**Hand-over after the visit to the water-analysis laboratory**

They dose reagents by hand all day and want an electronic bottle-top dispenser: set a volume, press, and it fills the vessel. We expect to sell 3,000 a year.

**Dosing**
- 0.1 to 99.99 mL, set in 0.01 mL steps. After calibration, 10 mL must be right within 0.1 mL.
- 10 mL delivered in 10 s or less, and up to 60 such doses an hour.
- No drip between doses.
- Reagents are water, ethanol, salt solutions, dilute acids and bases. The room is at 10 to 40 °C.

**Bottle and vessels**
- It must fit any GL45 neck (45 mm thread, 4 mm pitch, 30 mm bore).
- We supply a one-litre bottle for light-sensitive reagents. No more than 10 mm of liquid may be left in it.
- We also supply a small flask for doses up to 50 mL.
- Their largest vessels are 150 mm across and 200 mm high, and stand centred under the outlet.
- Shelf over the bench: 500 mm.

**Handling**
- Air must be cleared before the first dose without wasting reagent or opening the bottle.
- Anything turned by hand between doses takes 0.3 N·m at most, in wet gloves.
- Pressing a control with 5 N must not tip or shift anything.
- Beside the bottle, 200 × 150 mm of bench is free. Controls get splashed, and are wiped with 70% ethanol.
- Valves must come out for cleaning with simple hand tools.
- The benches have 5 V, 2 A outlets.

**Our side**
We are a laboratory-instrument maker. Assembly is hand work at a bench, and there will be no automated line.

# The design

**What the brief comes down to**

The hard points are a 1,000 to 1 dose range, a 500 mm shelf, mixed reagents, and buttons on something as tall and narrow as a bottle. I allow 0.5 bar in the pump. The flow itself needs far less, so this covers the valves and a partly blocked tip.

## Decisions

**1. A 100 mL range from a 10 mL piston**

A piston in a rigid bore repeats its volume. A squeezed hose would change with wear and would put an elastomer in the solvent.
- One 100 mL stroke in a 45 mm bore needs 63 mm of travel. With a 1 mm screw and 200 steps a turn, a step moves 1,590 mm² × 0.005 mm = 8 µL, nearly the whole 10 µL setting.
- A 10 mm bore is finer, but 10 mL then takes 127 mm. Cylinder and guide each grow by about 95 mm, and the pump passes the shelf.
- A 20 mm bore gives 314 mm² × 0.005 mm = 1.57 µL a step and 31.8 mm for 10 mL. Travel between stops is 33.5 mm, or 10.5 mL. Large doses take up to ten strokes.

**2. A drive that fits above the cylinder**

A size 11 stepper carries the nut in its rotor, and the Tr6 × 1 screw passes through it. A turning screw would need a coupling and its own thrust bearing. Here a crosshead on two 5 mm rods stops the screw turning.
- Load: 0.5 bar × 314 mm² = 16 N, plus about 10 N for the piston's lip. I rate it at 35 N.
- Torque: 35 N × 2.75 mm × tan(3.3° + 5.9°) = 15.6 N·mm greased. The motor should give about 28 N·mm at 240 rpm.
- The lead angle of 3.3° is below the friction angle, so the piston stays put without current. The coils are off between moves.
- Coil heat is 2 × 0.42² A² × 5.6 Ω = 2 W, and the whole set takes 5 W at most.

**3. Only inert materials in the liquid path**

The block is ETFE, the cylinder borosilicate glass and the piston PTFE. An FKM O-ring on the piston's dry side presses its thin lip on the glass. Valve balls are glass, tubes FEP and the wetted O-rings FFKM. The cylinder's 2 mm O-ring is squeezed into 1.6 mm, or 20%.

The inlet ball closes by its weight. The outlet ball has a tantalum spring: 0.09 N/mm × 0.75 mm = 0.07 N on a 2.8 mm seat, so it opens at about 0.1 bar. The liquid hanging down to the tip pulls with only 0.006 bar and can't open it.

**4. Priming back into the bottle**

Two separate taps would mean two hand movements and more wrong settings. One plug with a T-shaped port sends liquid to the spout, and a quarter turn sends it back to the bottle. A straight plug would wear loose; a 1:5 cone under a 20 N spring follows its wear.
- Stalled, the motor gives 60 × 0.42 / 0.67 = 38 N·mm. Greased, that is about 84 N, or 2.4 bar after lip friction. The plug lifts at 20 N / 63.6 mm² = 3.1 bar.
- Plain 2.5 mm mouths would shut both paths for 18° of the quarter turn. The motor would stall there, and up to 2.4 bar would stay shut in and could squirt reagent from the spout on the next turn. So the plug's mouths are milled 4.6 mm wide. Each path then stays open for 35° + 18° = 53° from its stop, and one always is.
- Cone friction is 0.2 × 20 N × 4 mm / 0.0995 = 160 N·mm, with the O-ring on top.

**5. Reaching over a wide vessel**

The bottle's corner lies 61.6 mm from the axis, and half a 150 mm vessel adds 75 mm. The outlet at 158 mm leaves 21 mm for fingers. Its end is 226.5 mm above the bench. A bare FEP tube would sag, so a PP arm carries it. A keyed gland under an M16 nut keeps the tip pointing down.

**6. Controls off the bottle**

With buttons on the pump, 5 N at 400 mm height acts against a bottle that stands flat only 38 mm from its axis. It would need 5 × 400 / 38 = 53 N of weight, over 5 kg. So a panel stands on the bench, joined by a 2.8 mm cable. Only the selector must stay at the valves; the bottle still needs a foot for it, but for 5 N at 292 mm, the top of the knob's upright tail, not at 400 mm. The motor's driver sits in the pump head, and the cable carries only power and data.

The face leans at 58°, so a 5 N press pushes back with 4.2 N and down with 2.6 N. The 4 mm steel bottom plate weighs 145 × 91 × 4 mm × 7.85 g/cm³ = 0.41 kg. With it the panel weighs about 0.61 kg, and the feet need a friction of 0.49; without it, 0.92.

One clear sheet covers display and touch keys. A 2 mm kerb surrounds the knob's shaft, and the base drains to the bench.

**7. Sealing on any GL45 neck**

The PP collar turns freely above a seat ring keyed to the block. The rim squeezes a 2 mm gasket by 0.4 mm. A vent in the block lets air in as liquid leaves.

**8. Bottle and flask**

The bottle is amber glass, 100 mm square, with about 1.1 L in its straight part. The filling tube's slanted end reaches from 3.8 to 7.2 mm above the floor. The flask is 84.5 mm high. It stands on a PP cone 115 mm high and 130 mm across the foot, with a rim that keeps it from sliding off. With 50 mL in the flask, a push on its neck tips the stand at 1.7 N × 65 / 185 = 0.6 N; the flask itself tips sooner, at 0.9 N × 22 / 70 = 0.3 N, on the stand as on the bench. The rim ends just above the flask's widest point and hardly holds it against tipping.

## Making, at 3,000 a year

- **Injection moulding:** housing, window, panel case, base, knobs, collar, nuts, arm, frame, flask stand and small valve parts. The volume pays for moulds. They ask for walls near 2 mm, draft, and gates away from seats and threads.
- **Turning and milling:** the valve block, as a 40 mm solid is too thick to mould; also plug, piston, screw and rods. The motor plate is milled.
- **Frame after moulding:** its foot and glass seat are cut in one set-up, because they set the cylinder seal's squeeze.
- **Glass:** bottle and flask blown in moulds and annealed; cylinder from tube, ground and honed.
- **Sheet:** bottom plate laser cut; faceplate milled; gasket and face tape die cut.
- **Bought:** motor with nut, display, encoder, home sensor, balls, O-rings, screws, feet.

## Assembly

1. Fit plug, O-ring, spring, bush and knob to the block, then the outlet valve.
2. Slip on the collar, snap on the seat ring, add the gasket, inlet valve and both tubes.
3. Put the union nut over the frame. Add rods, crosshead, screw with piston, cross pin, motor plate and motor.
4. Slide the cylinder over the piston and fit the head board.
5. Stand the drive on its O-ring, tighten the union nut and close the shells.
6. Slip the nut on the gland, weld on the arm, thread the tube, and add tip and O-ring. Screw the spout to the block.
7. Build the panel, screw it into its base, and add plate and feet.
8. Mount on the bottle, prime, and calibrate by weighing water.

## Check against the brief

- **0.1 to 99.99 mL in 0.01 mL steps:** met; 0.01 mL is 6.4 motor steps.
- **10 mL within 0.1 mL:** to be tested. At each reversal the controller first takes up the play in the screw thread.
- **10 mL in 10 s:** met, 31.8 mm at 4 mm/s = 8 s. A 99.99 mL dose takes about 160 s with refills.
- **60 doses an hour at 40 °C:** to be tested. Filling and dosing run 27% of the time; of an estimated 40 K rise that is 11 K, or 51 °C. The controller is to pause at 60 °C (the model has no temperature sensor for this yet), so unbroken running in a room above about 20 °C will be interrupted.
- **No drip:** to be tested.
- **Reagents:** met by choice of materials. The EPDM gasket is the least resistant wetted piece, but sees only splashes.
- **GL45:** met for the neck; the collar has the 45 × 4 mm thread, and the block's 27 mm nose enters the 30 mm bore. The filling tube reaches 235 mm below the rim, so it must be cut down for a shorter bottle.
- **One litre, light-sensitive:** met, 1.1 L in amber glass.
- **10 mm left over:** met, 7.2 mm.
- **Flask for 50 mL:** met. It holds about 100 mL at the brim, so the largest doses need another vessel.
- **Vessels 150 × 200 mm:** met, with 21 mm to the bottle's corner and 26.5 mm under the tip. On the bench, the flask's mouth would be 142 mm below the tip, and a stream falling that far can splash acid. The stand lifts the flask by 200 − 84.5 = 115 mm, to 27 mm below the tip. A push of about 0.3 N on its neck can still tip the flask, which may then fall from the stand with reagent in it; how the stand is to hold it is to be worked out.
- **500 mm shelf:** met, about 445 mm. Lifting the pump off takes 245 mm more, so the bottle must first come out from under the shelf.
- **Priming without waste:** missed in part. The pump sends its air back into the bottle (whether the last bubble leaves the 0.3 mm gap under the piston is to be tested), but the spout beyond the plug holds about 0.9 mL of air. A short dose into a vessel must fill it first, which costs a few drops. Question to the buyer: are these drops acceptable, or is a valved return from the tip worth its cost?
- **0.3 N·m by hand:** about 0.2 N·m estimated; to be tested. For 17° half-way both paths are open, and the spout can drain into the bottle and leave the next dose short; this loss and the plug's sealing are to be tested. A knob left there splits the dose, so it must be turned to its stop. Nothing in the model ensures this yet; a switch that blocks dosing unless the knob is at a stop must be added.
- **5 N press:** missed at the bottle. The panel doesn't tip: at the dial's top edge, 4.2 N × 69 mm = 0.29 N·m works against 6 N × 38 mm + 2.6 N × 65 mm = 0.40 N·m about the rear feet; grip of its feet to be tested. The selector sits on the pump, so the bottle must be steadied by hand while it is turned: one finger on the side of the knob's tail needs about 200 N·mm / 12.6 mm = 16 N. A weighted foot round the bottle must hold a 5 N press, or 5 N × 292 mm = 1.5 N·m, with the bottle empty. Bottle and pump then weigh 12 N and hold only 12 N × 38 mm = 0.46 N·m, so the foot must add 1.0 N·m. It must also grip the bench, as the empty bottle alone needs a friction of 5 / 12 = 0.42 not to slide. Its size is to be worked out and costs bench room; so is the way it grips a blown bottle without play and still comes off for washing.
- **200 × 150 mm of bench:** met for the panel, which takes 150 × 96 mm. The bottle's foot must fit into the 50 mm left beside it, and clear a 150 mm vessel in front.
- **Splashes and wiping:** to be tested.
- **Cleaning:** met; the valves unscrew with a 5 mm key and, once the filling tube is off, a 9 mm socket spanner, the plug's bush with a forked driver once the knob is pulled off.
- **5 V, 2 A:** met, 5 W of 10 W.

I accept three more limits. The spout must be aimed before the collar is tightened, the panel's tilt is fixed, and pushing on the filling tube takes an estimated 50 N.

**Open points, not yet in the model that follows**
- Before release: the bottle's foot, a hold against tipping for the flask on its stand, a temperature sensor for the pause at 60 °C, and a guard against dosing with the selector half-way.
- Before the arm's mould is ordered: the buyer's answer on the drops.

design.py (build123d, millimetres) builds the pieces and their assembly, and ends with product, the parts list, where each made piece names the folder of its shop programs. Its other words: bodies: what moves as one, the first standing still; joins: how the copies of a body hold; joints: a tree, each at 0 in the pose drawn; after: joints that move first; holds_by: the pair that keeps a setting, or hand, or load; loose: taken away before the rest moves; stops: copies that meet at the end of a range; couples: gears, screws, belts and cables; followers: pushed along until they touch; springs: their two ends; cables: drawn only; order: each copy with the way it comes from, and how far; show: about six seconds of the product at work; comes_out: pulls right out; along: threaded on before the wire is fixed; beside: lies by the product; yearly: how many are made in a year; spec: the ratings, loads, sizes and flows of such a product; harnesses: wires and cables with their ends, holds and runs, cut to length. Part 1 of 2:

FILE: design.py
"""Electronic bottle-top dispenser: a stepper-driven 10 mL piston pump on a GL45 bottle, run from a bench panel."""
from functools import cache
from math import radians, sqrt, tan

from build123d import *


# Heights over the bench, and places on it
COLLAR_Z, RIM_Z, RING_Z, PORT_Z, UNION_Z, FLOOR_Z = 223, 242.4, 244, 275, 286, 293
FLASK_AT, BASE_AT = (0, -152), (179, 5)  # the flask's mouth lies under the tip
DRAFT, WALL = 0.6, 2.2
INSIDE_R, SHUT_OFF, GATE_SINK = WALL / 2, 5, 0.4  # mouldings: inside corners, lean where steel meets steel, room for a gate's stub
PILOT_D, CLEAR_D, BOSS_D, SINK_D, CUP_D = 2.3, 3.2, 6.2, 6, 8.4  # for ST2.9 screws

# Glassware
BOTTLE_W, BOTTLE_R, BOTTLE_HEEL, LABEL_Z, LABEL_DEPTH = 100, 22, 12, (48, 140), 0.6
BOTTLE_WALL = 4
GL45_D, GL45_PITCH, GL45_BORE, NECK_L, THROAT_R, THROAT_Z = 45, 4, 30, 24, 25.5, 201
NECK_R, THREAD_Z = 21.5, RIM_Z - 15  # relieved below the thread
NECK = [(THROAT_R, 209), (30.5, 211), (30.5, 214.5), (27, 215.5), (27, 218), (NECK_R, RIM_Z - NECK_L), (NECK_R, THREAD_Z - 2), (GL45_D / 2, THREAD_Z)]
NECK_BORE = [(THROAT_R - BOTTLE_WALL, 210), (GL45_BORE / 2, 217)]
FLASK = [(0, 0), (33, 0, 8), (15.5, 56, 20), (15.5, 77, 6), (20.3, 82, 2.5), (20.3, 84.5)]  # r, z, corner radius
FLASK_WALL = 1.5
STAND_H, STAND_FOOT_R, STAND_TOP_R, STAND_RIM, STAND_HOLE_R = 115, 65, 34, 10, 14  # it lifts the flask toward the tip

# Collar and seat ring
COLLAR_D, COLLAR_H, COLLAR_BORE, COLLAR_RIBS, COLLAR_LEAD_IN = 54, 26.5, 36.5, 72, 5
RING_D, RING_NECK_D, RING_FLANGE, RING_BEAD, GASKET_T, GASKET_BORE = 41.8, 35, 3, 0.6, 2, 26.4
SPLINES, SPLINE_D, SPLINE_R = 4, 4, 15.7  # they key the seat ring to the block

# Valve block: heights from the level of its ports
BLOCK_D, BLOCK_FOOT, BLOCK_SHOULDER, BLOCK_TOP = 40, -22.5, 10, FLOOR_Z - PORT_Z
SPIGOT_D, SPIGOT_END, NOSE_D, UNION_D, BLOCK_PITCH, RELIEF = 31, -33, 27, 34, 1.5, 2.5
INLET_Y, VALVE_Y = 5.5, 4  # the inlet lies behind the axis; outlet, selector and return lie before it
WAY_D, BRANCH_D, BALL_D, CHAMBER_D = 2.5, 2.4, 4, 5.5
INLET_PORT, SEAT_PORT = (10, 1, 8, 6.3), (10, 0.75, 5.5, 4.2)  # thread, pitch, depth, tapped
ARM_PORT, BUSH_PORT = (16, 1, 9, 7.3), (12, 0.75, 6, 4.7)
INLET_SEAL_D, SEAT_NOSE_D, VALVE_SEAL_H = 12.5, 6.6, 0.8  # rooms for the two valves' O-rings of 1 mm cord
SPRING_FLOOR, SPRING_POCKET_D, CHAMBER_FLOOR = 5.8, 3.6, 7.6
SPRING_D, SPRING_WIRE, SPRING_FREE = 3.25, 0.22, 5.1  # the outlet opens at 0.1 bar
GROOVE_R, GROOVE_W, GROOVE_DEPTH = 11.1, 2.5, 1.2  # cylinder seal
VENT_X, VENT_Z, VENT_D, VENT_MOUTH_D = -10, -18, 2, 1.5
RETURN_D, RETURN_MOUTH_D, RETURN_DEPTH = 3.9, 4.9, 7
RETURN_GUIDE_D, RETURN_GUIDE_L = 4.1, 4.8  # steadies the return tube, which only the land beyond it grips
PLUG_D, PLUG_TAPER, PLUG_LAND, PLUG_SHOULDER = 8, 1 / 5, 4, 8.2  # a stopcock's 1:5 cone
PLUG_MOUTH_W, PLUG_MOUTH_H, PLUG_MOUTH_FLOOR = 4.6, 3, 2.8  # so wide that one way opens before the other shuts
PLUG_BORE, PLUG_PILOT, PLUG_FLOOR, PLUG_FACE, KNOB_SEAT_D = 9, 6.8, -7, 16, 12
PLUG_SPRING_D, PLUG_SPRING_WIRE, PLUG_SPRING_L, PLUG_SPRING_FREE = 8.2, 0.9, 6, 9.5  # it seats the cone with 20 N
STEM_D, STEM_FLAT, STEM_END, FLAT_FROM, BEAD_X, STEM_SEAL_X = 6, 1.5, 28.5, 20, 18.5, 6.2
SELECTOR_TURN, STOP_W, STOP_R, STOP_POCKET_R = 90, 3, 7.15, 7.4
OUTLET_BALL_Z = BLOCK_TOP - SEAT_PORT[2] + 1.9 - BALL_D / sqrt(2)
INLET_BALL_Z = SPIGOT_END + 3 - CHAMBER_D / 2 + BALL_D / sqrt(2)
SPRING_L = OUTLET_BALL_Z - sqrt(BALL_D**2 / 4 - (SPRING_D / 2 - SPRING_WIRE) ** 2) - SPRING_FLOOR
RETAINER_D, RETAINER_T, RETAINER_Z, CASING_THREAD = 6.5, 1.5, 6.3, 4.8
RETAINER_FLAT, SEAT_TOP = 2.6, -GATE_SINK  # their gates' stubs clear the casing and the piston

# Tubes and discharge arm: distances from the pump's axis
TUBE_D, TUBE_WALL, RETURN_L = 4, 0.75, 70
TUBE_NOSE, NOSE_ANGLE, NOSE_SEAT_D = 1.2, 20, 4.1  # lead-in for the gland's O-ring, ISO 3601-2
FILL_D, FILL_WALL, FILL_L, FILL_MITRE = 6, 0.5, 228, 30
STUB_Z, STUB_L, BARB_D, BARB_L = -4.5, 7, 5.6, 3  # the barb's crest is 1.12 x the tube's bore
GLAND_X, GLAND_D, GLAND_FLANGE, GLAND_CONE = BLOCK_D / 2 - ARM_PORT[2], 11.6, 2.5, 2.1
GLAND_R = 7.3  # of its flange
KEYWAY_D, KEYWAY_R, TENON_D, TENON_FLAT = 4, 7.5, 10, 4.2  # they keep the tip pointing down
ARM_ROOT, ARM_SOCKET, REACH, ELBOW_R = 32.5, (23.5, 35), 158, 10
ARM_ROOT_R, ARM_END_R, SLEEVE_END, TROUGH_L = 7.4, 4.5, -21.5, 4
TIP_TOP, TIP_L, TIP_D, TIP_SOCKET = -12, 36.5, 6.5, 8
PRESS, TUBE_PRESS = 0.08, 0.3  # interference of rigid push fits, and of those on a soft tube

# Cylinder and drive: heights from the cylinder's floor
BORE, GLASS_WALL, GLASS_L, GLASS_Z, GLASS_SEAT_D, MOUTH_D, MOUTH_L = 20, 2, 46, 0.4, 24.3, 20.8, 1.5
STROKE, LEAD, SCREW_D, SCREW_L, SCREW_THREAD, STUD_D, STUD_L = 33.5, 1, 6, 97, 45, 4, 9.5  # trapezoidal thread Tr6 x 1
PISTON_H, HUB_D, HUB_TOP, PISTON_GAP, LIP_Z, LIP_T = 9, 10, 14, 0.3, 7.2, 0.6
PIN_D, PIN_SEAT_D, TOMMY_Z = 2, 1.95, 4
LIFT = 21
FLANGE_R, FLANGE_T, DECK_R, DECK_Z, LUG_TOP, LUG_FRONT, LUG_BACK = 16, 3.5, 14.2, 48.8, 56.5, -3.5, 11.6
SIGHT_W, SIGHT_H, SIGHT_Z = 19, 30, 29
ROD_X, ROD_D, ROD_STUD, CROSS_H, CROSS_WEB, FLAG_X = 11, 5, 7.5, 8, 2.5, 6
SENSOR_Z = LUG_TOP + CROSS_H - CROSS_WEB + 0.8  # the flag cuts the beam 0.8 above the lower stop
ROD_L = STROKE + CROSS_H
PLATE_Z, PLATE_W, PLATE_D, PLATE_T, PLATE_R = LUG_TOP + ROD_L, 32, 29, 5, 6
PLATE_HOLE_D, RECESS, REBATE_W, REBATE_DEPTH = 8, 2.1, 16, 2
MOTOR_W, MOTOR_L, MOTOR_HOLES, MOTOR_PILOT, COIL_AMPS = 28, 30, 23, 22, 0.42  # NEMA 11
CROSS_PIN_Z = LUG_TOP + CROSS_H / 2 - PISTON_GAP - HUB_TOP
BOARD_T, HEAD_BOARD_Y, HEAD_BOARD_Z, LINK_Z = 1.6, 10, DECK_Z, 68
BOARD_SCREW_Z, BOARD_PILOT_D, BOARD_CLEAR_D, BOARD_STAY = 55.5, 1.8, 2.4, (9, 90.5)  # for an ST2.2 screw
PLUG_OPENING, LINK_D = (14, 8.4, 1), 2.8  # for a USB plug's overmould, and its cable
HEAD_BOARD = [(3.5, 0), (3.5, 9), (12, 9), (12, 44), (5, 44), (5, 50.8)]  # half its outline

# Housing: heights from the cylinder's floor
SECTIONS = [(6, 19.5, 0.55), (154, 21.7, 0.72)]  # z, half width, fullness (0.55 is a circle)
HOUSING_FOOT, HOUSING_TOP, ROOF_SLOPE, SLEEVE_CLEAR_R = 6.7, 148.3, 12, 14.9
HOUSING_SCREWS = [(6.3, 53, LUG_FRONT, 13.2), (9, 137, 0, 16)]  # x, z, y of the front boss, y of the head
WINDOW_TOP, WINDOW_T, WINDOW_R, LEDGE = 47, 1.2, 2.5, 1.8
WINDOW_EDGE = [(70, 47), (64, 35), (47, 23), (25, 16.3), (0, 14)]  # degrees from the front, z
WINDOW_FOOT = WINDOW_EDGE[-1][1] + GATE_SINK  # its tip has a flat for the gate
PEG_D, PEGS = 1.4, [(0, 45), (0, 16), (-16.3, 45), (16.3, 45), (-12.6, 24.4), (12.6, 24.4)]

# Panel: u across, v up the face, w out of it
BASE_W, BASE_D, BASE_H, BASE_R, FOOT_H, FEET = 150, 96, 21, 5, 4, (116, 76)
BOTTOM_T, BOTTOM_SCREWS = 4, (135, 56)  # the plate is also the ballast
DRAIN_U, DRAIN_D, DRAIN_BOSS_D = 58, 4, 7
BOTTOM = (BASE_W - 2 * WALL - 0.6, BASE_D - 2 * WALL - 0.6, BASE_R - WALL)
PANEL_TILT, FACE_AT = 58, (0, -13.5, 62.5)
CASE_W, CASE_H, CASE_V, CASE_T, CASE_R, CASE_WALL, CASE_FRONT = 120, 100, -3, 16, 4.5, 2, 2.8
COVER_INSET = CASE_WALL + 0.2
COVER_GATE_V = CASE_V - CASE_H / 2 + COVER_INSET + GATE_SINK  # the gated lower edge stands back, behind the cradle's wall
FACE_W, FACE_H, FACE_T, FACE_R = 112, 86, 1, 1.5
TAPE_T, SHAFT_HOLE_D, KERB_D, KERB_H, FACE_HOLE_D = 0.2, 8, 10.6, 2, 11.2
SCREEN_W, SCREEN_H, SCREEN_R, SCREEN_V = 59, 29, 0.5, 20.5
KEY_W, KEY_H, KEY_R, KEY_LINE, KEYS = 18, 13.5, 1.5, 0.6, [(u, v) for u in (-34, 34) for v in (-16.5, -32.5)]
DIAL_V, DIAL_D, DIAL_H, DIAL_GAP, DIAL_FLUTES, DIAL_PUSH = -19.5, 33, 12, 1, 16, 0.5
MAIN_W, MAIN_H, MAIN_DEPTH = 113, 94, 9.5
SHAFT_D, KNURL_BITE, SHAFT_L = 6, 0.3, 20  # EC11 encoder
TOP_SCREWS, FOOT_SCREWS = [(-51, 38), (51, 38)], [(-51, -46), (51, -46)]
LINK_AT, POWER_AT, BOARD_POSTS = (-42, 24), (42, 24), [(-14, DIAL_V), (14, DIAL_V)]
KEY_SPRING_D, KEY_SPRING_WIRE, KEY_SPRING_L = 7.5, 0.6, MAIN_DEPTH - CASE_FRONT

UP = (Align.CENTER, Align.CENTER, Align.MIN)
DOWN = (Align.CENTER, Align.CENTER, Align.MAX)
CUT, KEEP = Mode.SUBTRACT, Mode.INTERSECT

# Turned outlines (r, z)
BLOCK = [(NOSE_D / 2 - 0.4, SPIGOT_END), (NOSE_D / 2, SPIGOT_END + 0.4), (NOSE_D / 2, SPIGOT_END + GASKET_T),
         (SPIGOT_D / 2 - 0.7, SPIGOT_END + GASKET_T), (SPIGOT_D / 2, SPIGOT_END + GASKET_T + 1.5),
         (SPIGOT_D / 2, BLOCK_FOOT), (BLOCK_D / 2 - 0.6, BLOCK_FOOT), (BLOCK_D / 2, BLOCK_FOOT + 0.6),
         (BLOCK_D / 2, BLOCK_SHOULDER - 0.6), (BLOCK_D / 2 - 0.6, BLOCK_SHOULDER), (UNION_D / 2, BLOCK_SHOULDER),
         (UNION_D / 2, BLOCK_TOP - 0.9), (UNION_D / 2 - 0.9, BLOCK_TOP)]
PLUG_R, BUSH_FLOOR = (PLUG_D + PLUG_LAND * PLUG_TAPER) / 2, PLUG_FACE - BUSH_PORT[2]
PLUG = [(PLUG_D - PLUG_R, -PLUG_LAND), (PLUG_R, PLUG_LAND), (PLUG_R, PLUG_SHOULDER),
        (STEM_D / 2, PLUG_SHOULDER), (STEM_D / 2, STEM_END - 0.5), (STEM_D / 2 - 0.5, STEM_END)]
PLUG_SEAT = [(PLUG_BORE / 2 + 0.35, BUSH_FLOOR), (PLUG_BORE / 2, BUSH_FLOOR - 1), *[(d / 2, (d - PLUG_D) / PLUG_TAPER) for d in (PLUG_BORE, PLUG_PILOT)]]
PISTON_R, LIP_R = BORE / 2 - 0.1, (BORE + PRESS) / 2
PISTON = [(PISTON_R - 0.2, 0), (PISTON_R, 0.6), (PISTON_R, LIP_Z - 1.4), (LIP_R, LIP_Z - 0.6), (LIP_R, LIP_Z + 0.6),
          (PISTON_R, PISTON_H), (HUB_D / 2, PISTON_H), (HUB_D / 2, HUB_TOP - 0.5), (HUB_D / 2 - 0.5, HUB_TOP)]
GLASS_BORE = [(MOUTH_D / 2, 0), (BORE / 2, MOUTH_L), (BORE / 2, GLASS_L - MOUTH_L), (MOUTH_D / 2, GLASS_L)]
LEAD_SCREW = [(STUD_D / 2 - 0.5, -STUD_L), (STUD_D / 2, 0.5 - STUD_L), (STUD_D / 2, 0), (SCREW_D / 2, 0), (SCREW_D / 2, SCREW_L - 0.7), (SCREW_D / 2 - 0.7, SCREW_L)]
GUIDE_ROD = [(1.1, -ROD_STUD), (1.5, 0.4 - ROD_STUD), (1.5, 0), (ROD_D / 2, 0), (ROD_D / 2, ROD_L - 0.2), (ROD_D / 2 - 0.2, ROD_L)]
TUBE_END = [(TUBE_D / 2 - TUBE_NOSE * tan(radians(NOSE_ANGLE)), GLAND_X - TUBE_NOSE), (TUBE_D / 2, GLAND_X)]
# Their grooves (root radius, z from, z to)
BLOCK_GROOVES = [(SPIGOT_D / 2 - 1, BLOCK_FOOT - RELIEF, BLOCK_FOOT), (UNION_D / 2 - 1, BLOCK_SHOULDER, BLOCK_SHOULDER + RELIEF)]
PLUG_GROOVES = [(r, x - 1, x + 1) for r, x in ((3.25, STEM_SEAL_X), (STEM_D / 2 - 0.2, BEAD_X))]
LIP_GROOVES = [(1.7, LIP_Z - 1), (1, LIP_Z - 3)]  # width and floor: the O-ring's seat, and the relief that frees the lip
SCREW_GROOVE, ROD_GROOVE = (1.5, -1.4, 0), (1.15, -1.2, 0)
PISTON_TAP, ROD_TAP, FRAME_TAP = (STUD_D, 0.7, 12, 10.7), (3, 0.5, 8.5, 7), (3, 0.5, 9.1, 8.2)  # thread, pitch, depth, tapped


def turned(*profile):
    """A solid of revolution about z."""
    with BuildPart() as p:
        with BuildSketch(Plane.XZ):
            Polygon(*profile, align=None)
        revolve(axis=Axis.Z)
    return p.part


def ring(bore, d, z0, z1):
    return turned((bore / 2, z0), (d / 2, z0), (d / 2, z1), (bore / 2, z1))


def spindle(outline, *grooves):
    with BuildPart() as p:
        add(turned((0, outline[0][1]), *outline, (0, outline[-1][1])))
        for r, z0, z1 in grooves:
            add(ring(2 * r, 50, z0, z1), mode=CUT)
    return p.part


def port(d, pitch, depth, tapped):
    """A flat-bottomed tapped hole, down from z = 0."""
    return spindle([((d - pitch) / 2, -depth), ((d - pitch) / 2, -tapped), (d / 2, -tapped), (d / 2, 0)])


def pin(d, length, draft=DRAFT):
    """A boss or core pin: d at z = 0, and wider toward z = length."""
    return spindle([(d / 2, 0), (d / 2 + abs(length) * tan(radians(draft)), length)])


def slab(w, h, r, z0, z1, draft=1.0):
    """A rounded block: w x h at z0, and wider toward z1."""
    grow = abs(z1 - z0) * tan(radians(draft))
    with BuildPart() as p:
        for z, g in ((z0, 0), (z1, grow)):
            with BuildSketch(Plane.XY.offset(z)):
                RectangleRounded(w + 2 * g, h + 2 * g, r + g)
        loft(ruled=True)
    return p.part


def coved(room):
    """The hollow of a moulding, rounded where its walls meet its ceiling."""
    with BuildPart() as p:
        add(room)
        fillet(p.edges().group_by(Axis.Z)[-1], INSIDE_R)
    return p.part


def rearward(x, y, z):
    """A place whose z points to the pump's rear, and whose y points up."""
    return Plane((x, y, z), x_dir=(-1, 0, 0), z_dir=(0, 1, 0)).location


# ---- Glassware ----
def bottle_body(inset, neck):
    with BuildPart() as p:
        with BuildSketch(Plane.XY.offset(inset)):
            RectangleRounded(BOTTLE_W - 2 * inset, BOTTLE_W - 2 * inset, BOTTLE_R - inset)
        extrude(amount=RIM_Z - inset)
        fillet(p.edges().group_by(Axis.Z)[0], BOTTLE_HEEL - inset)
        with BuildSketch(Plane.XZ) as side:
            with BuildLine():
                throat = JernArc((THROAT_R - inset, THROAT_Z), (0, -1), 14 + inset, 52)
                shoulder = JernArc(throat @ 1, throat % 1, 88 - inset, -45)
                Polyline(throat @ 0, *neck, (neck[-1][0], 260), (0, 260), (0, -1), ((shoulder @ 1).X, -1), shoulder @ 1)
            make_face()
            fillet(side.vertices().filter_by_position(Axis.Y, THROAT_Z + 1, RIM_Z), 1.3)
        revolve(axis=Axis.Z, mode=KEEP)
        dome = p.faces().filter_by_position(Axis.Z, LABEL_Z[1], 195).sort_by(SortBy.AREA)[-1]
        fillet([e for e in dome.edges() if e.bounding_box().max.Z < 180], 20 - inset)
        with BuildSketch(Plane.XY.offset(LABEL_Z[0] - inset / 3)):
            Rectangle(2 * BOTTLE_W, 2 * BOTTLE_W)
            deep = inset + LABEL_DEPTH
            RectangleRounded(BOTTLE_W - 2 * deep, BOTTLE_W - 2 * deep, BOTTLE_R - deep, mode=CUT)
        extrude(amount=LABEL_Z[1] - LABEL_Z[0] + 2 * inset / 3, mode=CUT)
    return p.part


def make_bottle():
    with BuildPart() as p:
        add(bottle_body(0, NECK))
        add(bottle_body(BOTTLE_WALL, NECK_BORE), mode=CUT)
    return p.part


def make_flask():
    with BuildPart() as p:
        with BuildSketch(Plane.XZ):
            with BuildLine() as outline:
                Polyline(*[corner[:2] for corner in FLASK])
                for r, z, radius in FLASK[1:-1]:
                    fillet(outline.vertices().sort_by_distance((r, z, 0))[0], radius)
                offset(amount=FLASK_WALL, side=Side.LEFT)
            make_face()
        revolve(axis=Axis.Z)
    return p.part


def make_flask_stand():
    """A hollow cone with a rimmed seat; spills run through its middle to the bench."""
    floor, top, skin = STAND_H - WALL, STAND_H + STAND_RIM, WALL + 0.1
    return turned((STAND_FOOT_R - skin, 0), (STAND_FOOT_R, 0), (STAND_TOP_R, floor), (STAND_TOP_R - 0.2, top), (STAND_TOP_R - skin, top),
                  (STAND_TOP_R - skin - 0.3, STAND_H), (STAND_HOLE_R, STAND_H), (STAND_HOLE_R, floor), (STAND_TOP_R - skin, floor))


def make_cylinder():
    """A honed bore, with a 15 degree lead-in for the piston at each end."""
    return turned(*GLASS_BORE, (BORE / 2 + GLASS_WALL, GLASS_L), (BORE / 2 + GLASS_WALL, 0))


# ---- Valve block and what it carries ----
def make_collar():
    """GL45 cap."""
    r, ceiling, bore = COLLAR_D / 2, RING_Z + RING_FLANGE - COLLAR_Z, COLLAR_BORE / 2
    with BuildPart() as p:
        add(turned((GL45_D / 2 + 0.3, 0), (r, 0), (r - 0.3, COLLAR_H), (21.5, COLLAR_H), (20.5, COLLAR_H + 1.5), (bore, COLLAR_H + 1.5),
                   (bore + 0.05, ceiling), (GL45_D / 2 - 0.05, ceiling), (GL45_D / 2, ceiling - 4), (GL45_D / 2, COLLAR_LEAD_IN)))
        fillet(p.edges().filter_by_position(Axis.Z, COLLAR_H - 0.1, COLLAR_H + 0.1).sort_by(SortBy.LENGTH)[-1], 2.5)
        with BuildSketch():
            with PolarLocations(r, COLLAR_RIBS):
                Rectangle(2.2, 1.3)
        extrude(amount=6, taper=2)
    return p.part


def make_seat_ring():
    """Pressed on the block's spigot: the bead snaps into the groove and draws the ring up, and splines stop it turning."""
    top, bore, neck, pilot = PORT_Z + BLOCK_FOOT - RING_Z, (SPIGOT_D - PRESS) / 2, RING_NECK_D / 2, COLLAR_BORE / 2 - 0.25
    edge, bead = top - RELIEF, SPIGOT_D / 2 - RING_BEAD
    spline = split(spindle([(SPLINE_D / 2 - 0.07, 0), (SPLINE_D / 2, top - 1), (SPLINE_D / 2 - 0.4, top)]), Plane.YZ, Keep.BOTTOM)
    with BuildPart() as p:
        add(turned((bore + 0.06, 0), (RING_D / 2, 0), (RING_D / 2 - 0.05, RING_FLANGE), (pilot, RING_FLANGE), (pilot - 0.02, RING_FLANGE + 1.8), (neck, RING_FLANGE + 2.8),
                   (neck - 0.06, top), (bead + 0.4, top), (bead, top - 1), (bead + 0.03, edge + 0.2), (bore - 0.2, edge + 0.2), (bore, edge)))
        with PolarLocations(SPLINE_R, SPLINES, start_angle=45):
            add(spline)
    return p.part


def make_gasket():
    return ring(GASKET_BORE, RING_D, -GASKET_T, 0)


def make_valve_block():
    with BuildPart() as p:
        add(spindle(BLOCK, *BLOCK_GROOVES))
        add(ring(2 * GROOVE_R - GROOVE_W, 2 * GROOVE_R + GROOVE_W, BLOCK_TOP - GROOVE_DEPTH, BLOCK_TOP), mode=CUT)
        with Locations((0, 0, BLOCK_FOOT)), PolarLocations(SPLINE_R, SPLINES, start_angle=45):
            Cylinder(SPLINE_D / 2, BLOCK_FOOT - SPIGOT_END, align=DOWN, mode=CUT)
        with Locations(Pos(0, INLET_Y, SPIGOT_END) * Rot(180, 0, 0)):  # inlet, straight up to the cylinder
            add(port(*INLET_PORT), mode=CUT)
            Cylinder(INLET_SEAL_D / 2, VALVE_SEAL_H, align=DOWN, mode=CUT)
            Cylinder(WAY_D / 2, BLOCK_TOP - SPIGOT_END, align=DOWN, mode=CUT)
        with Locations((0, -VALVE_Y, BLOCK_TOP)):  # outlet valve, and down through the selector to the return
            add(port(*SEAT_PORT), mode=CUT)
            for d, floor in ((CHAMBER_D, CHAMBER_FLOOR), (SPRING_POCKET_D, SPRING_FLOOR), (WAY_D, SPIGOT_END)):
                Cylinder(d / 2, BLOCK_TOP - floor, align=DOWN, mode=CUT)
        with Locations((0, -VALVE_Y, SPIGOT_END)):
            Cylinder(RETURN_D / 2, RETURN_DEPTH, align=UP, mode=CUT)
            Cylinder(RETURN_GUIDE_D / 2, RETURN_GUIDE_L, align=UP, mode=CUT)
            for d, z in ((RETURN_MOUTH_D, 0), (RETURN_GUIDE_D, RETURN_GUIDE_L)):
                add(Pos(0, 0, z) * pin(d, 2, -30), mode=CUT)
        with Locations(Plane.XZ.offset(BLOCK_D / 2)):  # discharge
            add(port(*ARM_PORT), mode=CUT)
            Cylinder(NOSE_SEAT_D / 2, ARM_PORT[2] + TUBE_NOSE, align=DOWN, mode=CUT)
            Cylinder(WAY_D / 2, BLOCK_D / 2 - VALVE_Y, align=DOWN, mode=CUT)
            with Locations((0, -KEYWAY_R)):
                Cylinder(KEYWAY_D / 2, ARM_PORT[2], align=DOWN, mode=CUT)
        with Locations(Pos(0, -VALVE_Y) * Plane.YZ.location):  # selector
            add(spindle([*PLUG_SEAT, (PLUG_PILOT / 2, PLUG_FLOOR)]), mode=CUT)
            with Locations((0, 0, PLUG_FACE)):
                add(port(*BUSH_PORT), mode=CUT)
                Cylinder(KNOB_SEAT_D / 2, 5, align=UP, mode=CUT)
        with BuildSketch(Pos(PLUG_FACE, -VALVE_Y) * Plane.YZ.location) as pocket:  # its ends stop the knob's lug
            Circle(STOP_POCKET_R + STOP_W / 2)
            with Locations(Rot(0, 0, -SELECTOR_TURN / 2) * Pos(-STOP_W / 2, -STOP_W / 2)):
                Rectangle(KNOB_SEAT_D, KNOB_SEAT_D, align=Align.MIN, mode=KEEP)
            fillet(pocket.vertices(), STOP_W / 2)
        extrude(amount=5, mode=CUT)
        with Locations((VENT_X, 0, SPIGOT_END)):  # air vent
            Cylinder(VENT_D / 2, VENT_Z - SPIGOT_END + 2, align=UP, mode=CUT)
        with Locations(Pos(VENT_X + 2, 0, VENT_Z) * Plane.YZ.location):
            Cylinder(VENT_MOUTH_D / 2, BLOCK_D / 2, align=DOWN, mode=CUT)
    return p.part


def make_inlet_casing():
    """Its flange lands on the block, and shuts the O-ring in."""
    d, top, end, stub = INLET_PORT[0], RETAINER_Z + RETAINER_T, STUB_Z - STUB_L, (FILL_D + PRESS) / 2 - FILL_WALL
    with BuildPart() as p:
        add(spindle([(stub - 0.25, end), (BARB_D / 2, end + BARB_L), (stub, end + BARB_L + 0.05), (stub, STUB_Z), (4, STUB_Z),
                     (4, -1.5), (6.95, -1.5), (7, 0), (d / 2, 0), (d / 2, CASING_THREAD), (4.4, CASING_THREAD + 0.5), (4.35, top)]))
        with BuildSketch(Plane.XY.offset(-1.5)):
            RegularPolygon(4.5, 6, major_radius=False, rotation=30)
        extrude(amount=STUB_Z + 1.5, taper=1)
        add(spindle([(WAY_D / 2 + 0.15, end), (WAY_D / 2, 1.5), (CHAMBER_D / 2, 3), (CHAMBER_D / 2 + 0.05, RETAINER_Z),
                     ((RETAINER_D - PRESS) / 2, RETAINER_Z), ((RETAINER_D - PRESS) / 2, top)]), mode=CUT)
        with BuildSketch(Plane.XY.offset(2)):  # ribs guide the ball
            with PolarLocations(BALL_D / 2 + 0.6, 4, start_angle=45):
                Rectangle(1, 1)
        extrude(amount=RETAINER_Z - 2, taper=DRAFT)
    return p.part


def make_retainer():
    with BuildPart() as p:
        with BuildSketch():
            Circle(RETAINER_D / 2)
            SlotOverall(4.7, 2, rotation=90, mode=CUT)
        extrude(amount=RETAINER_T)
        split(bisect_by=Plane.YZ.offset(RETAINER_FLAT), keep=Keep.BOTTOM)
    return p.part


def make_outlet_seat():
    d, _, depth, _ = SEAT_PORT
    with BuildPart() as p:
        add(turned((1.9, -depth), (SEAT_NOSE_D / 2, -depth), (SEAT_NOSE_D / 2, VALVE_SEAL_H - depth), (4.5, VALVE_SEAL_H - depth), (4.55, -4.2),
                   (d / 2, -3.8), (d / 2, SEAT_TOP), (WAY_D / 2, SEAT_TOP), (WAY_D / 2, 1.9 - WAY_D / 2 - depth)))
        with BuildSketch():
            RegularPolygon(2.53, 6, major_radius=False)  # for a 5 mm key
        extrude(amount=-2.5, mode=CUT)
    return p.part


def make_selector_plug():
    with BuildPart() as p:
        add(spindle(PLUG, *PLUG_GROOVES))
        Cylinder(WAY_D / 2, 2 * PLUG_D, rotation=(0, 90, 0), mode=CUT)  # T-port
        Cylinder(BRANCH_D / 2, PLUG_D, rotation=(-90, 0, 0), align=UP, mode=CUT)
        for side in (0, 90, 180):  # its three mouths, widened round the plug
            with BuildSketch(Rot(0, 0, side) * Pos(PLUG_MOUTH_FLOOR, 0) * Plane.YZ.location):
                SlotOverall(PLUG_MOUTH_W, PLUG_MOUTH_H)
            extrude(amount=PLUG_D, mode=CUT)
        with Locations((0, STEM_FLAT + STEM_D / 2, FLAT_FROM)):
            Box(STEM_D, STEM_D, STEM_END, align=UP, mode=CUT)
    return p.part


def make_plug_spring():
    return ring(PLUG_SPRING_D - 2 * PLUG_SPRING_WIRE, PLUG_SPRING_D, 0, PLUG_SPRING_L)


def make_plug_bush():
    """Screwed down to the floor of its port, it backs the spring; undone, it frees the plug for cleaning."""
    d, _, depth, tapped = BUSH_PORT
    seat, room, hole = PLUG_SHOULDER + PLUG_SPRING_L - PLUG_FACE, PLUG_SPRING_D / 2 + 0.1, STEM_D / 2 + 0.1
    with BuildPart() as p:
        add(turned((room + 0.05, -depth), (5.5, -depth), (5.55, -tapped), (d / 2, 0.4 - tapped), (d / 2, 0), (hole, 0), (hole, seat), (room, seat)))
        Box(1.6, d + 1, 0.9, align=DOWN, mode=CUT)  # for a forked driver
    return p.part


def stem_socket(mouth):
    """The knob's bore: a bead for the stem's groove, then a grip with the flat."""
    r = (STEM_D - PRESS) / 2
    with BuildPart() as p:
        add(spindle([(r + 0.4, mouth), (r - 0.1, BEAD_X - 0.2), (r - 0.11, BEAD_X + 0.4), (r + 0.06, BEAD_X + 0.8),
                     (r, STEM_END - 3.2), (r, STEM_END)]))
        with Locations((0, STEM_FLAT + r, FLAT_FROM + 0.5)):
            Box(2 * STEM_D, 2 * r, STEM_END, align=UP, mode=CUT)
    return p.part


def teardrop(inset):
    with BuildSketch() as s:
        head, tail, length = 7.7 - inset, 3.5 - inset, 14
        lean = (head - tail) / length
        side = sqrt(1 - lean**2)
        with BuildLine():
            big = ThreePointArc((-head * lean, -head * side), (head, 0), (-head * lean, head * side))
            small = ThreePointArc((-length - tail * lean, tail * side), (-length - tail, 0), (-length - tail * lean, -tail * side))
            Line(big @ 1, small @ 0)
            Line(small @ 1, big @ 0)
        make_face()
    return s.sketch


def make_selector_knob():
    """Its heights count from the pump's axis, like the plug's."""
    back, skirt, face = PLUG_FACE + 1, 23.5, STEM_END + 2
    with BuildPart() as p:
        with BuildSketch(Plane.XY.offset(skirt)):
            add(teardrop(0))
        extrude(amount=face - skirt, taper=2)
        fillet(p.edges().group_by(Axis.Z)[-1], 1.2)
        with BuildSketch(Plane.XY.offset(face)):  # a sunk field round a centre button
            add(teardrop(2.2))
            Circle(2.5, mode=CUT)
        extrude(amount=-0.4, mode=CUT)
        with BuildSketch(Plane.XY.offset(skirt)):
            add(teardrop(1.4))
        extrude(amount=STEM_END - skirt, taper=2, mode=CUT)
        with Locations((0, 0, back)):
            add(pin(10.5, STEM_END - back))
        with BuildSketch(Pos(0, 0, back) * Rot(0, 0, SELECTOR_TURN / 2)):  # stop lug
            Rectangle(STOP_R, STOP_W - 0.08, align=(Align.MIN, Align.CENTER))
        extrude(amount=STEM_END - back + 0.5, taper=-DRAFT)
        add(stem_socket(back), mode=CUT)
    return p.part


def make_filling_tube():
    with BuildPart() as p:
        add(ring(FILL_D - 2 * FILL_WALL, FILL_D, -FILL_L - FILL_D, 0))
        split(bisect_by=Plane(Pos(0, 0, -FILL_L) * Rot(0, -FILL_MITRE, 0)))
    return p.part


def make_return_tube():
    return ring(TUBE_D - 2 * TUBE_WALL, TUBE_D, -RETURN_L, 0)


def make_valve_spring():
    return ring(SPRING_D - 2 * SPRING_WIRE, SPRING_D, 0, SPRING_L)


# ---- Discharge arm ----
def tenon(length):
    """The gland's end in the arm, with a flat below."""
    with BuildPart() as p:
        add(pin(TENON_D, length, -DRAFT))
        split(bisect_by=Plane(Pos(0, -TENON_FLAT) * Rot(-90 - DRAFT, 0, 0)))
    return p.part


def make_gland():
    """Its cone wedges the O-ring against both the tube and the floor of the port; its lug finds the keyway before the nut's thread starts."""
    step, length, bore = ARM_SOCKET[0] - GLAND_X, ARM_SOCKET[1] - GLAND_X, TUBE_D / 2 + 0.12
    with BuildPart() as p:
        add(spindle([(GLAND_R, 0), (GLAND_R - 0.05, GLAND_FLANGE), (GLAND_D / 2 + 0.1, GLAND_FLANGE), (GLAND_D / 2, step)]))
        split(bisect_by=Plane(Pos(GLAND_R - GATE_SINK, 0) * Rot(0, -90 - DRAFT, 0)))  # flat for the gate
        with Locations((0, -KEYWAY_R)):
            add(pin(KEYWAY_D - 0.15, GLAND_FLANGE, -DRAFT))
        with Locations((0, 0, step)):
            add(tenon(length - step))
        add(spindle([(TUBE_D / 2 + GLAND_CONE, 0), (bore, GLAND_CONE - 0.12), (bore + 0.25, length)]), mode=CUT)
    return p.part


def make_arm_nut():
    d, neck, length = ARM_PORT[0] - 0.03, 7, 18.5  # M16 x 1, class 6g
    with BuildPart() as p:
        add(turned((GLAND_D / 2 + 0.25, 0), (d / 2 - 0.6, 0), (d / 2, 0.6), (d / 2, neck), (9.1, neck), (8.95, length - 0.8), (8.2, length),
                   (7.35, length), (7.25, neck + 2.5), (GLAND_D / 2 + 0.35, neck + 2.5)))
        with BuildSketch(Plane.XY.offset(neck)):
            with PolarLocations(8.9, 16):
                Rectangle(1.4, 1.9)
        extrude(amount=9, taper=1)
    return p.part


def arch(x, r, drop, lean=0):
    """An upturned U across the arm at x: round above the tube's axis, with drafted legs below."""
    with BuildSketch(Pos(x, 0) * Rot(0, lean, 0) * Plane.YZ.location) as s:
        foot = r + drop * tan(radians(1.5))
        with BuildLine():
            ThreePointArc((r, 0), (0, r), (-r, 0))
            Polyline((-r, 0), (-foot, -drop), (foot, -drop), (r, 0))
        make_face()
    return s.sketch


def make_arm():
    """Runs along x. The tube lies in a channel that is open below, and shows on top at the elbow."""
    knee, room = REACH - ELBOW_R, TUBE_D / 2 + 0.2
    with BuildPart() as trough:
        with BuildSketch(Plane.YZ.offset(knee)):
            Polygon((0.4 - room, -room), (room - 0.4, -room), (room + 0.3, 1.2), (room + 0.5, 5), (-room - 0.5, 5), (-room - 0.3, 1.2), align=None)
        extrude(amount=-2 * TROUGH_L)
        split(bisect_by=Plane(Pos(knee - TROUGH_L, 0) * Rot(0, 90 - SHUT_OFF, 0)))
    with BuildPart() as p:
        loft([arch(ARM_ROOT, ARM_ROOT_R, ARM_ROOT_R), arch(knee, ARM_END_R, ARM_END_R)])
        split(bisect_by=Plane(Pos(knee, 0) * Rot(0, SHUT_OFF - 90, 0)))  # the legs' ends lean with the mould's parting
        loft([arch(ARM_SOCKET[1], ARM_ROOT_R - WALL, 9, lean=1.5), arch(knee - TROUGH_L, room, 9, lean=-SHUT_OFF)], mode=CUT)
        add(trough.part, mode=CUT)
        with BuildSketch(Plane.YZ.offset(knee)) as elbow:
            Circle(ARM_END_R - 0.05)
            Polygon((0.4 - room, -room), (room - 0.4, -room), (room + 0.3, 1.2), (5, 1.2), (5, 5), (-5, 5), (-5, 1.2), (-room - 0.3, 1.2), align=None, mode=CUT)
        revolve(axis=Axis((knee, 0, -ELBOW_R), (0, 1, 0)), revolution_arc=90)
        extrude(elbow.sketch, amount=-1)
        with Locations((REACH, 0)):
            add(turned(((TIP_D - PRESS) / 2, SLEEVE_END), (ARM_END_R - 0.25, SLEEVE_END), (ARM_END_R - 0.1, -ELBOW_R), (room - 0.05, -ELBOW_R), (room - 0.05, TIP_TOP), ((TIP_D - PRESS) / 2 - 0.1, TIP_TOP)))
        with Locations(Plane.YZ):
            add(spindle([(7, ARM_SOCKET[0]), (7.1, ARM_ROOT)]))
        with Locations(Plane.YZ.offset(ARM_SOCKET[0])):
            add(tenon(ARM_SOCKET[1] - ARM_SOCKET[0] + 1), mode=CUT)
    return p.part


def make_discharge_tube():
    """Its tapered nose leads the O-ring on, and lies beyond it in the block."""
    with BuildPart() as p:
        with BuildLine():
            FilletPolyline((GLAND_X, 0, 0), (REACH, 0, 0), (REACH, 0, TIP_TOP - TIP_SOCKET), radius=ELBOW_R)
        with BuildSketch(Plane.YZ.offset(GLAND_X)):
            Circle(TUBE_D / 2)
            Circle(TUBE_D / 2 - TUBE_WALL, mode=CUT)
        sweep()
        with Locations(Plane.YZ):
            add(turned(*TUBE_END, *[(TUBE_D / 2 - TUBE_WALL, x) for _, x in TUBE_END[::-1]]))
    return p.part


def make_tip():
    """It wedges on the tube, which seals and holds it; the arm's sleeve steadies it."""
    grip = (TUBE_D - PRESS) / 2
    return turned((0.65, -TIP_L), (1.5, -TIP_L), (TIP_D / 2 - 0.1, -15), (TIP_D / 2, SLEEVE_END - TIP_TOP), (TIP_D / 2 - 0.1, 0),
                  (grip + 0.2, 0), (grip, -2), ((TUBE_D - TUBE_PRESS) / 2, -TIP_SOCKET), (1.5, -TIP_SOCKET))


# ---- Drive ----
def make_union_nut():
    lip, top, band = FLOOR_Z + FLANGE_T - UNION_Z, 13, 11.3
    with BuildPart() as p:
        add(turned((UNION_D / 2, 0), (19.7, 0), (19.85, band), (19.8, top - 0.5), (19.3, top), (SLEEVE_CLEAR_R, top), (SLEEVE_CLEAR_R, lip), (UNION_D / 2, lip)))
        with BuildSketch():
            with PolarLocations(20, 24, start_angle=7.5):
                Rectangle(2, 2.2)
        extrude(amount=band, taper=0.8, mode=CUT)
    return p.part


def frame_openings():
    """The sight opening and the holes for the housing's screws."""
    x, z, *_ = HOUSING_SCREWS[0]
    with BuildPart() as p:
        with Locations(rearward(0, 0, SIGHT_Z)):
            add(slab(SIGHT_W, SIGHT_H, 3, -5, -40))
        with Locations(rearward(-x, LUG_BACK, z), rearward(x, LUG_BACK, z)):
            add(pin(CLEAR_D, LUG_FRONT - LUG_BACK - 1))
    return p.part


def frame_moulding(foot, shoulder):
    """foot and shoulder: r and z at the two ends of the glass's seat."""
    with BuildPart() as p:
        add(turned(foot, (FLANGE_R, foot[1]), (FLANGE_R - 0.05, FLANGE_T), (14.75, FLANGE_T), (DECK_R, DECK_Z), (HUB_D / 2 + 0.4, DECK_Z), (HUB_D / 2 + 0.4, shoulder[1]), shoulder))
        with BuildSketch(Plane.XY.offset(DECK_Z)):  # lugs for the housing; the board's foot stands between them
            with Locations((0, (LUG_BACK + LUG_FRONT) / 2)), GridLocations(2 * HOUSING_SCREWS[0][0], 0, 2, 1):
                Rectangle(5.4, LUG_BACK - LUG_FRONT)
            Circle(DECK_R - 0.05, mode=KEEP)
        extrude(amount=LUG_TOP - DECK_Z - 0.4, taper=DRAFT)
        for z, size in ((DECK_Z, (4.9, 4.4)), (BOARD_SCREW_Z + 2.5, (4.6, 4.25))):  # post for the board's screw
            with BuildSketch(Pos(0, HEAD_BOARD_Y, z)):
                Rectangle(*size, align=(Align.CENTER, Align.MAX))
        loft(ruled=True)
        with Locations((-ROD_X, 0, LUG_TOP), (ROD_X, 0, LUG_TOP)):
            add(pin(6.1, DECK_Z - LUG_TOP))
        add(frame_openings(), mode=CUT)
    return p.part


def make_frame():
    """Its foot and the glass's seat are cut in one set-up, as they set the squeeze of the cylinder seal."""
    with BuildPart() as p:
        add(frame_moulding((GLASS_SEAT_D / 2, 0), (GLASS_SEAT_D / 2, GLASS_Z + GLASS_L)))
        with Locations((-ROD_X, 0, LUG_TOP), (ROD_X, 0, LUG_TOP)):
            add(port(*FRAME_TAP), mode=CUT)
        with Locations(rearward(0, HEAD_BOARD_Y, BOARD_SCREW_Z)):
            Cylinder(BOARD_PILOT_D / 2, 5, align=DOWN, mode=CUT)
    return p.part


def make_piston():
    """Its thin lip wipes the glass; an O-ring behind the lip, on the dry side, keeps it pressed."""
    with BuildPart() as p:
        add(spindle(PISTON))
        for width, floor in LIP_GROOVES:
            add(ring(BORE - 2 * (LIP_T + width), BORE - 2 * LIP_T, floor, PISTON_H), mode=CUT)
        with Locations((0, 0, HUB_TOP)):
            add(port(*PISTON_TAP), mode=CUT)
    return p.part


def make_lead_screw():
    with BuildPart() as p:
        add(spindle(LEAD_SCREW, SCREW_GROOVE))
        with Locations(rearward(0, 0, CROSS_PIN_Z)):
            Cylinder(PIN_D / 2, 2 * SCREW_D, mode=CUT)
    return p.part


def make_guide_rod():
    with BuildPart() as p:
        add(spindle(GUIDE_ROD, ROD_GROOVE))
        with Locations((0, 0, ROD_L)):
            add(port(*ROD_TAP), mode=CUT)
        with Locations(rearward(0, 0, TOMMY_Z)):  # for a tommy bar
            Cylinder(PIN_D / 2, 2 * ROD_D, mode=CUT)
    return p.part


def crosshead_moulding():
    with BuildPart() as p:
        add(pin(10, CROSS_H))
        with Locations((0, 0, CROSS_H)):
            Box(2 * ROD_X, 7.5, CROSS_WEB, align=DOWN)
            with Locations((FLAG_X, 4)):
                Box(1, 7, CROSS_WEB, align=DOWN)
        with GridLocations(2 * ROD_X, 0, 2, 1):
            add(pin(8.2, CROSS_H))
            Hole(ROD_D / 2 + 0.15)
        Hole(SCREW_D / 2 + 0.1)
    return p.part


def make_crosshead():
    with BuildPart() as p:
        add(crosshead_moulding())
        with Locations(rearward(0, 0, CROSS_H / 2)):
            Cylinder(PIN_SEAT_D / 2, 12, mode=CUT)
    return p.part


def make_motor_plate():
    with BuildPart() as p:
        with BuildSketch():
            RectangleRounded(PLATE_W, PLATE_D, PLATE_R)
        extrude(amount=PLATE_T)
        with Locations((0, 0, PLATE_T)):
            CounterBoreHole(PLATE_HOLE_D / 2, MOTOR_PILOT / 2 + 0.05, RECESS)
            with GridLocations(MOTOR_HOLES, MOTOR_HOLES, 2, 2):
                Hole(1.4)
            with GridLocations(2 * ROD_X, 0, 2, 1):
                Hole(PLATE_HOLE_D / 2, RECESS)
        with Locations((0, 0, PLATE_T - RECESS)), GridLocations(2 * ROD_X, 0, 2, 1):
            CounterSinkHole(1.7, 3.36, counter_sink_angle=90)
        with BuildSketch():  # the board's tongue bears on this rebate
            with Locations((0, HEAD_BOARD_Y + 5)):
                RectangleRounded(REBATE_W, 10, 2)
        extrude(amount=REBATE_DEPTH, mode=CUT)
    return p.part


def make_head_board():
    with BuildPart() as p:
        with BuildSketch() as s:
            Polygon(*HEAD_BOARD, *[(-x, y) for x, y in HEAD_BOARD[::-1]], align=None)
            fillet(s.vertices(), 1)
            with Locations((0, BOARD_SCREW_Z - HEAD_BOARD_Z)):
                Circle(BOARD_CLEAR_D / 2, mode=CUT)
        extrude(amount=BOARD_T)
    return p.part


# ---- Housing ----
ROOF = Plane(Pos(0, 0, HOUSING_TOP) * Rot(ROOF_SLOPE, 0, 0))


@cache
def housing_body(inset):
    """Round at the foot and fuller toward the sloping roof, with draft to both sides of the seam."""
    with BuildPart() as p:
        for z, half, fullness in SECTIONS:
            a = half - inset
            with BuildSketch(Plane.XY.offset(z)):
                with BuildLine():
                    Bezier((a, 0), (a - 0.25, fullness * a), (fullness * a + 0.25, a), (0, a))
                    mirror(about=Plane.YZ)
                    mirror(about=Plane.XZ)
                make_face()
        loft(ruled=True)
        split(bisect_by=ROOF.offset(-inset), keep=Keep.BOTTOM)
        if not inset:
            fillet(p.faces().sort_by(Axis.Z)[-1].edges(), 1.8)
        with BuildSketch(Plane.YZ):
            foot = HOUSING_FOOT + inset
            Polygon((-25, 0), (25, 0), (25, foot + 0.3), (0, foot), (-25, foot + 0.3), align=None)
        extrude(amount=25, both=True, mode=CUT)
    return p.part


@cache
def window_wedge(inset):
    """The window's shield shape, fanning out from the pump's axis."""
    rise = (1, 0, -0.6, -0.9, -1)
    with BuildPart() as p:
        for far in (3, 24):
            half = [(far * tan(radians(angle * (1 - inset / 22))), z - inset * k) for (angle, z), k in zip(WINDOW_EDGE, rise)]
            x, top = half[0]
            half[0] = (0.98 * x, top - WINDOW_R)
            with BuildSketch(Plane.XZ.offset(far)):
                with BuildLine():
                    Spline(*half, *[(-x, z) for x, z in half[-2::-1]])
                    corners = [Bezier((side * 0.98 * x, top - WINDOW_R), (side * x, top), (side * 0.75 * x, top)) for side in (1, -1)]
                    Line(corners[0] @ 1, corners[1] @ 1)
                make_face()
        loft(ruled=True)
    return p.part


def behind_seam(under_roof=WALL):
    """The rear shell's share of the housing; the roof belongs to the front shell."""
    with BuildPart() as p:
        Box(200, 100, 400, align=(Align.CENTER, Align.MIN, Align.CENTER))
        split(bisect_by=ROOF.offset(-under_roof), keep=Keep.BOTTOM)
    return p.part


@cache
def housing():
    with BuildPart() as p:
        add(housing_body(0))
        add(housing_body(WALL), mode=CUT)
        Cylinder(SLEEVE_CLEAR_R, 2 * (HOUSING_FOOT + 2 * WALL), mode=CUT)
    return p.part


def seam_lips(outer, inner, front, back, spare=0.0):
    """A strip along each seam, from outer to inner under the skin."""
    (z0, a0, _), (z1, a1, _) = SECTIONS
    ends = [(a0 + (a1 - a0) * (z - z0) / (z1 - z0), z) for z in (12 - spare, 142 + spare)]
    with BuildPart() as p:
        with BuildSketch(Plane.XZ.offset(-back)):
            Polygon(*[(a - outer, z) for a, z in ends], *[(a - inner, z) for a, z in ends[::-1]], align=None)
        extrude(amount=front + back)
        mirror(about=Plane.YZ)
    return p.part


def pegs(d):
    with BuildPart() as p:
        with BuildSketch(Plane.XZ):
            with Locations(*PEGS):
                Circle(d / 2)
        extrude(amount=25)
    return p.part

def make_front_shell():
    with BuildPart() as bosses:
        for x, z, face, _ in HOUSING_SCREWS:
            with Locations(rearward(-x, face, z), rearward(x, face, z)):
                add(pin(BOSS_D, -25))
                add(pin(PILOT_D + 0.1, -25, -DRAFT), mode=CUT)
        add(housing_body(WINDOW_T), mode=KEEP)
    with BuildPart() as p:
        add(housing())
        add(behind_seam(), mode=CUT)
        add(seam_lips(1.1, 3, 1.7, 1, 0.3), mode=CUT)
        add(window_wedge(-0.2) - housing_body(WINDOW_T), mode=CUT)
        add(window_wedge(LEDGE) - pegs(PEG_D + 2), mode=CUT)
        add(pegs(PEG_D + 0.3), mode=CUT)
        add(bosses.part)
    return p.part


def screw_sinks():
    with BuildPart() as p:
        for x, z, _, head in HOUSING_SCREWS:
            with Locations(rearward(-x, head, z), rearward(x, head, z)):
                add(pin(SINK_D, 12))
    return p.part


def make_rear_shell():
    with BuildPart() as bosses:
        for (x, z, _, head), face in zip(HOUSING_SCREWS, (LUG_BACK, 0)):
            with Locations(rearward(-x, head - 1.6, z), rearward(x, head - 1.6, z)):
                add(pin(CUP_D, 12))
            with Locations(rearward(-x, face, z), rearward(x, face, z)):
                add(pin(BOSS_D, head - face))
            with Locations(rearward(-x, head, z), rearward(x, head, z)):
                add(pin(CLEAR_D, face - head), mode=CUT)
        with Locations(rearward(0, HEAD_BOARD_Y + BOARD_T + 0.1, BOARD_STAY[1])), GridLocations(2 * BOARD_STAY[0], 0, 2, 1):
            add(pin(2.4, 10))  # they back the board when the plug is pulled
        add(housing_body(WINDOW_T), mode=KEEP)
    with BuildPart() as p:
        add(housing())
        add(behind_seam(), mode=KEEP)
        add(seam_lips(1.2, 2.15, 1.5, 0.3))
        add(bosses.part)
        add(screw_sinks(), mode=CUT)
        with Locations(rearward(0, 0, LINK_Z)):
            add(slab(*PLUG_OPENING, 15, 25), mode=CUT)
    return p.part


def make_window():
    with BuildPart() as p:
        add(window_wedge(0))
        add(housing_body(0), mode=KEEP)
        split(bisect_by=Plane.XY.offset(WINDOW_FOOT))
        add(housing_body(WINDOW_T) - (pegs(PEG_D) - housing_body(WALL + 0.6)), mode=CUT)
    return p.part


# ---- Panel ----
FACE = Pos(*FACE_AT) * Rot(PANEL_TILT, 0, 0)  # on the base
GUTTER = (FACE * Pos(0, CASE_V - CASE_H / 2, -CASE_T)).position  # on the cradle's lowest line
DRAINS = [(u, GUTTER.Y) for u in (-DRAIN_U, DRAIN_U)]


def case_body(inset, front, back):
    return Pos(0, CASE_V) * slab(CASE_W - 2 * inset, CASE_H - 2 * inset, CASE_R - inset, back, front, -1)


def make_case():
    with BuildPart() as p:
        add(case_body(0, 0, -CASE_T))
        fillet(p.edges().group_by(Axis.Z)[-1], 1.5)
        add(coved(case_body(CASE_WALL, -CASE_FRONT, -CASE_T)), mode=CUT)
        add(slab(FACE_W + 0.4, FACE_H + 0.4, FACE_R + 0.2, -FACE_T - TAPE_T, 1), mode=CUT)
        with Locations((0, SCREEN_V)):
            add(slab(SCREEN_W + 4.6, SCREEN_H + 4.6, 0.5, -CASE_FRONT, 0), mode=CUT)
        with Locations((0, DIAL_V, KERB_H)):  # a kerb leads spills round the shaft
            add(pin(KERB_D, -KERB_H - CASE_FRONT))
            add(pin(SHAFT_HOLE_D, -KERB_H - CASE_FRONT), mode=CUT)
        with Locations((0, 0, -MAIN_DEPTH)):
            with Locations(*TOP_SCREWS, *FOOT_SCREWS):
                add(pin(BOSS_D, MAIN_DEPTH - CASE_FRONT))
            for places, depth in ((TOP_SCREWS, 7), (FOOT_SCREWS, 8)):
                with Locations(*places):
                    Cylinder(PILOT_D / 2, depth, align=UP, mode=CUT)
    return p.part


def make_back_cover():
    inner, board = CASE_WALL - CASE_T, -MAIN_DEPTH - BOARD_T
    with BuildPart() as p:
        add(case_body(COVER_INSET, inner, -CASE_T))
        split(bisect_by=Plane.ZX.offset(COVER_GATE_V))
        with Locations((0, 0, board)):
            for places, d in ((TOP_SCREWS, CUP_D + 1), (FOOT_SCREWS, BOSS_D), (BOARD_POSTS, 2.5)):
                with Locations(*places):
                    add(pin(d, inner - board))
        with Locations((0, 0, board - CASE_WALL)), Locations(*TOP_SCREWS):
            add(pin(SINK_D, -5), mode=CUT)
        with Locations(*TOP_SCREWS, *FOOT_SCREWS):
            Hole(CLEAR_D / 2)
        with Locations(LINK_AT, POWER_AT):
            add(slab(*PLUG_OPENING, -CASE_T, inner), mode=CUT)
    return p.part


def face_outline():
    with BuildSketch() as s:
        RectangleRounded(FACE_W, FACE_H, FACE_R)
        with Locations((0, DIAL_V)):
            Circle(FACE_HOLE_D / 2, mode=CUT)
    return s.sketch
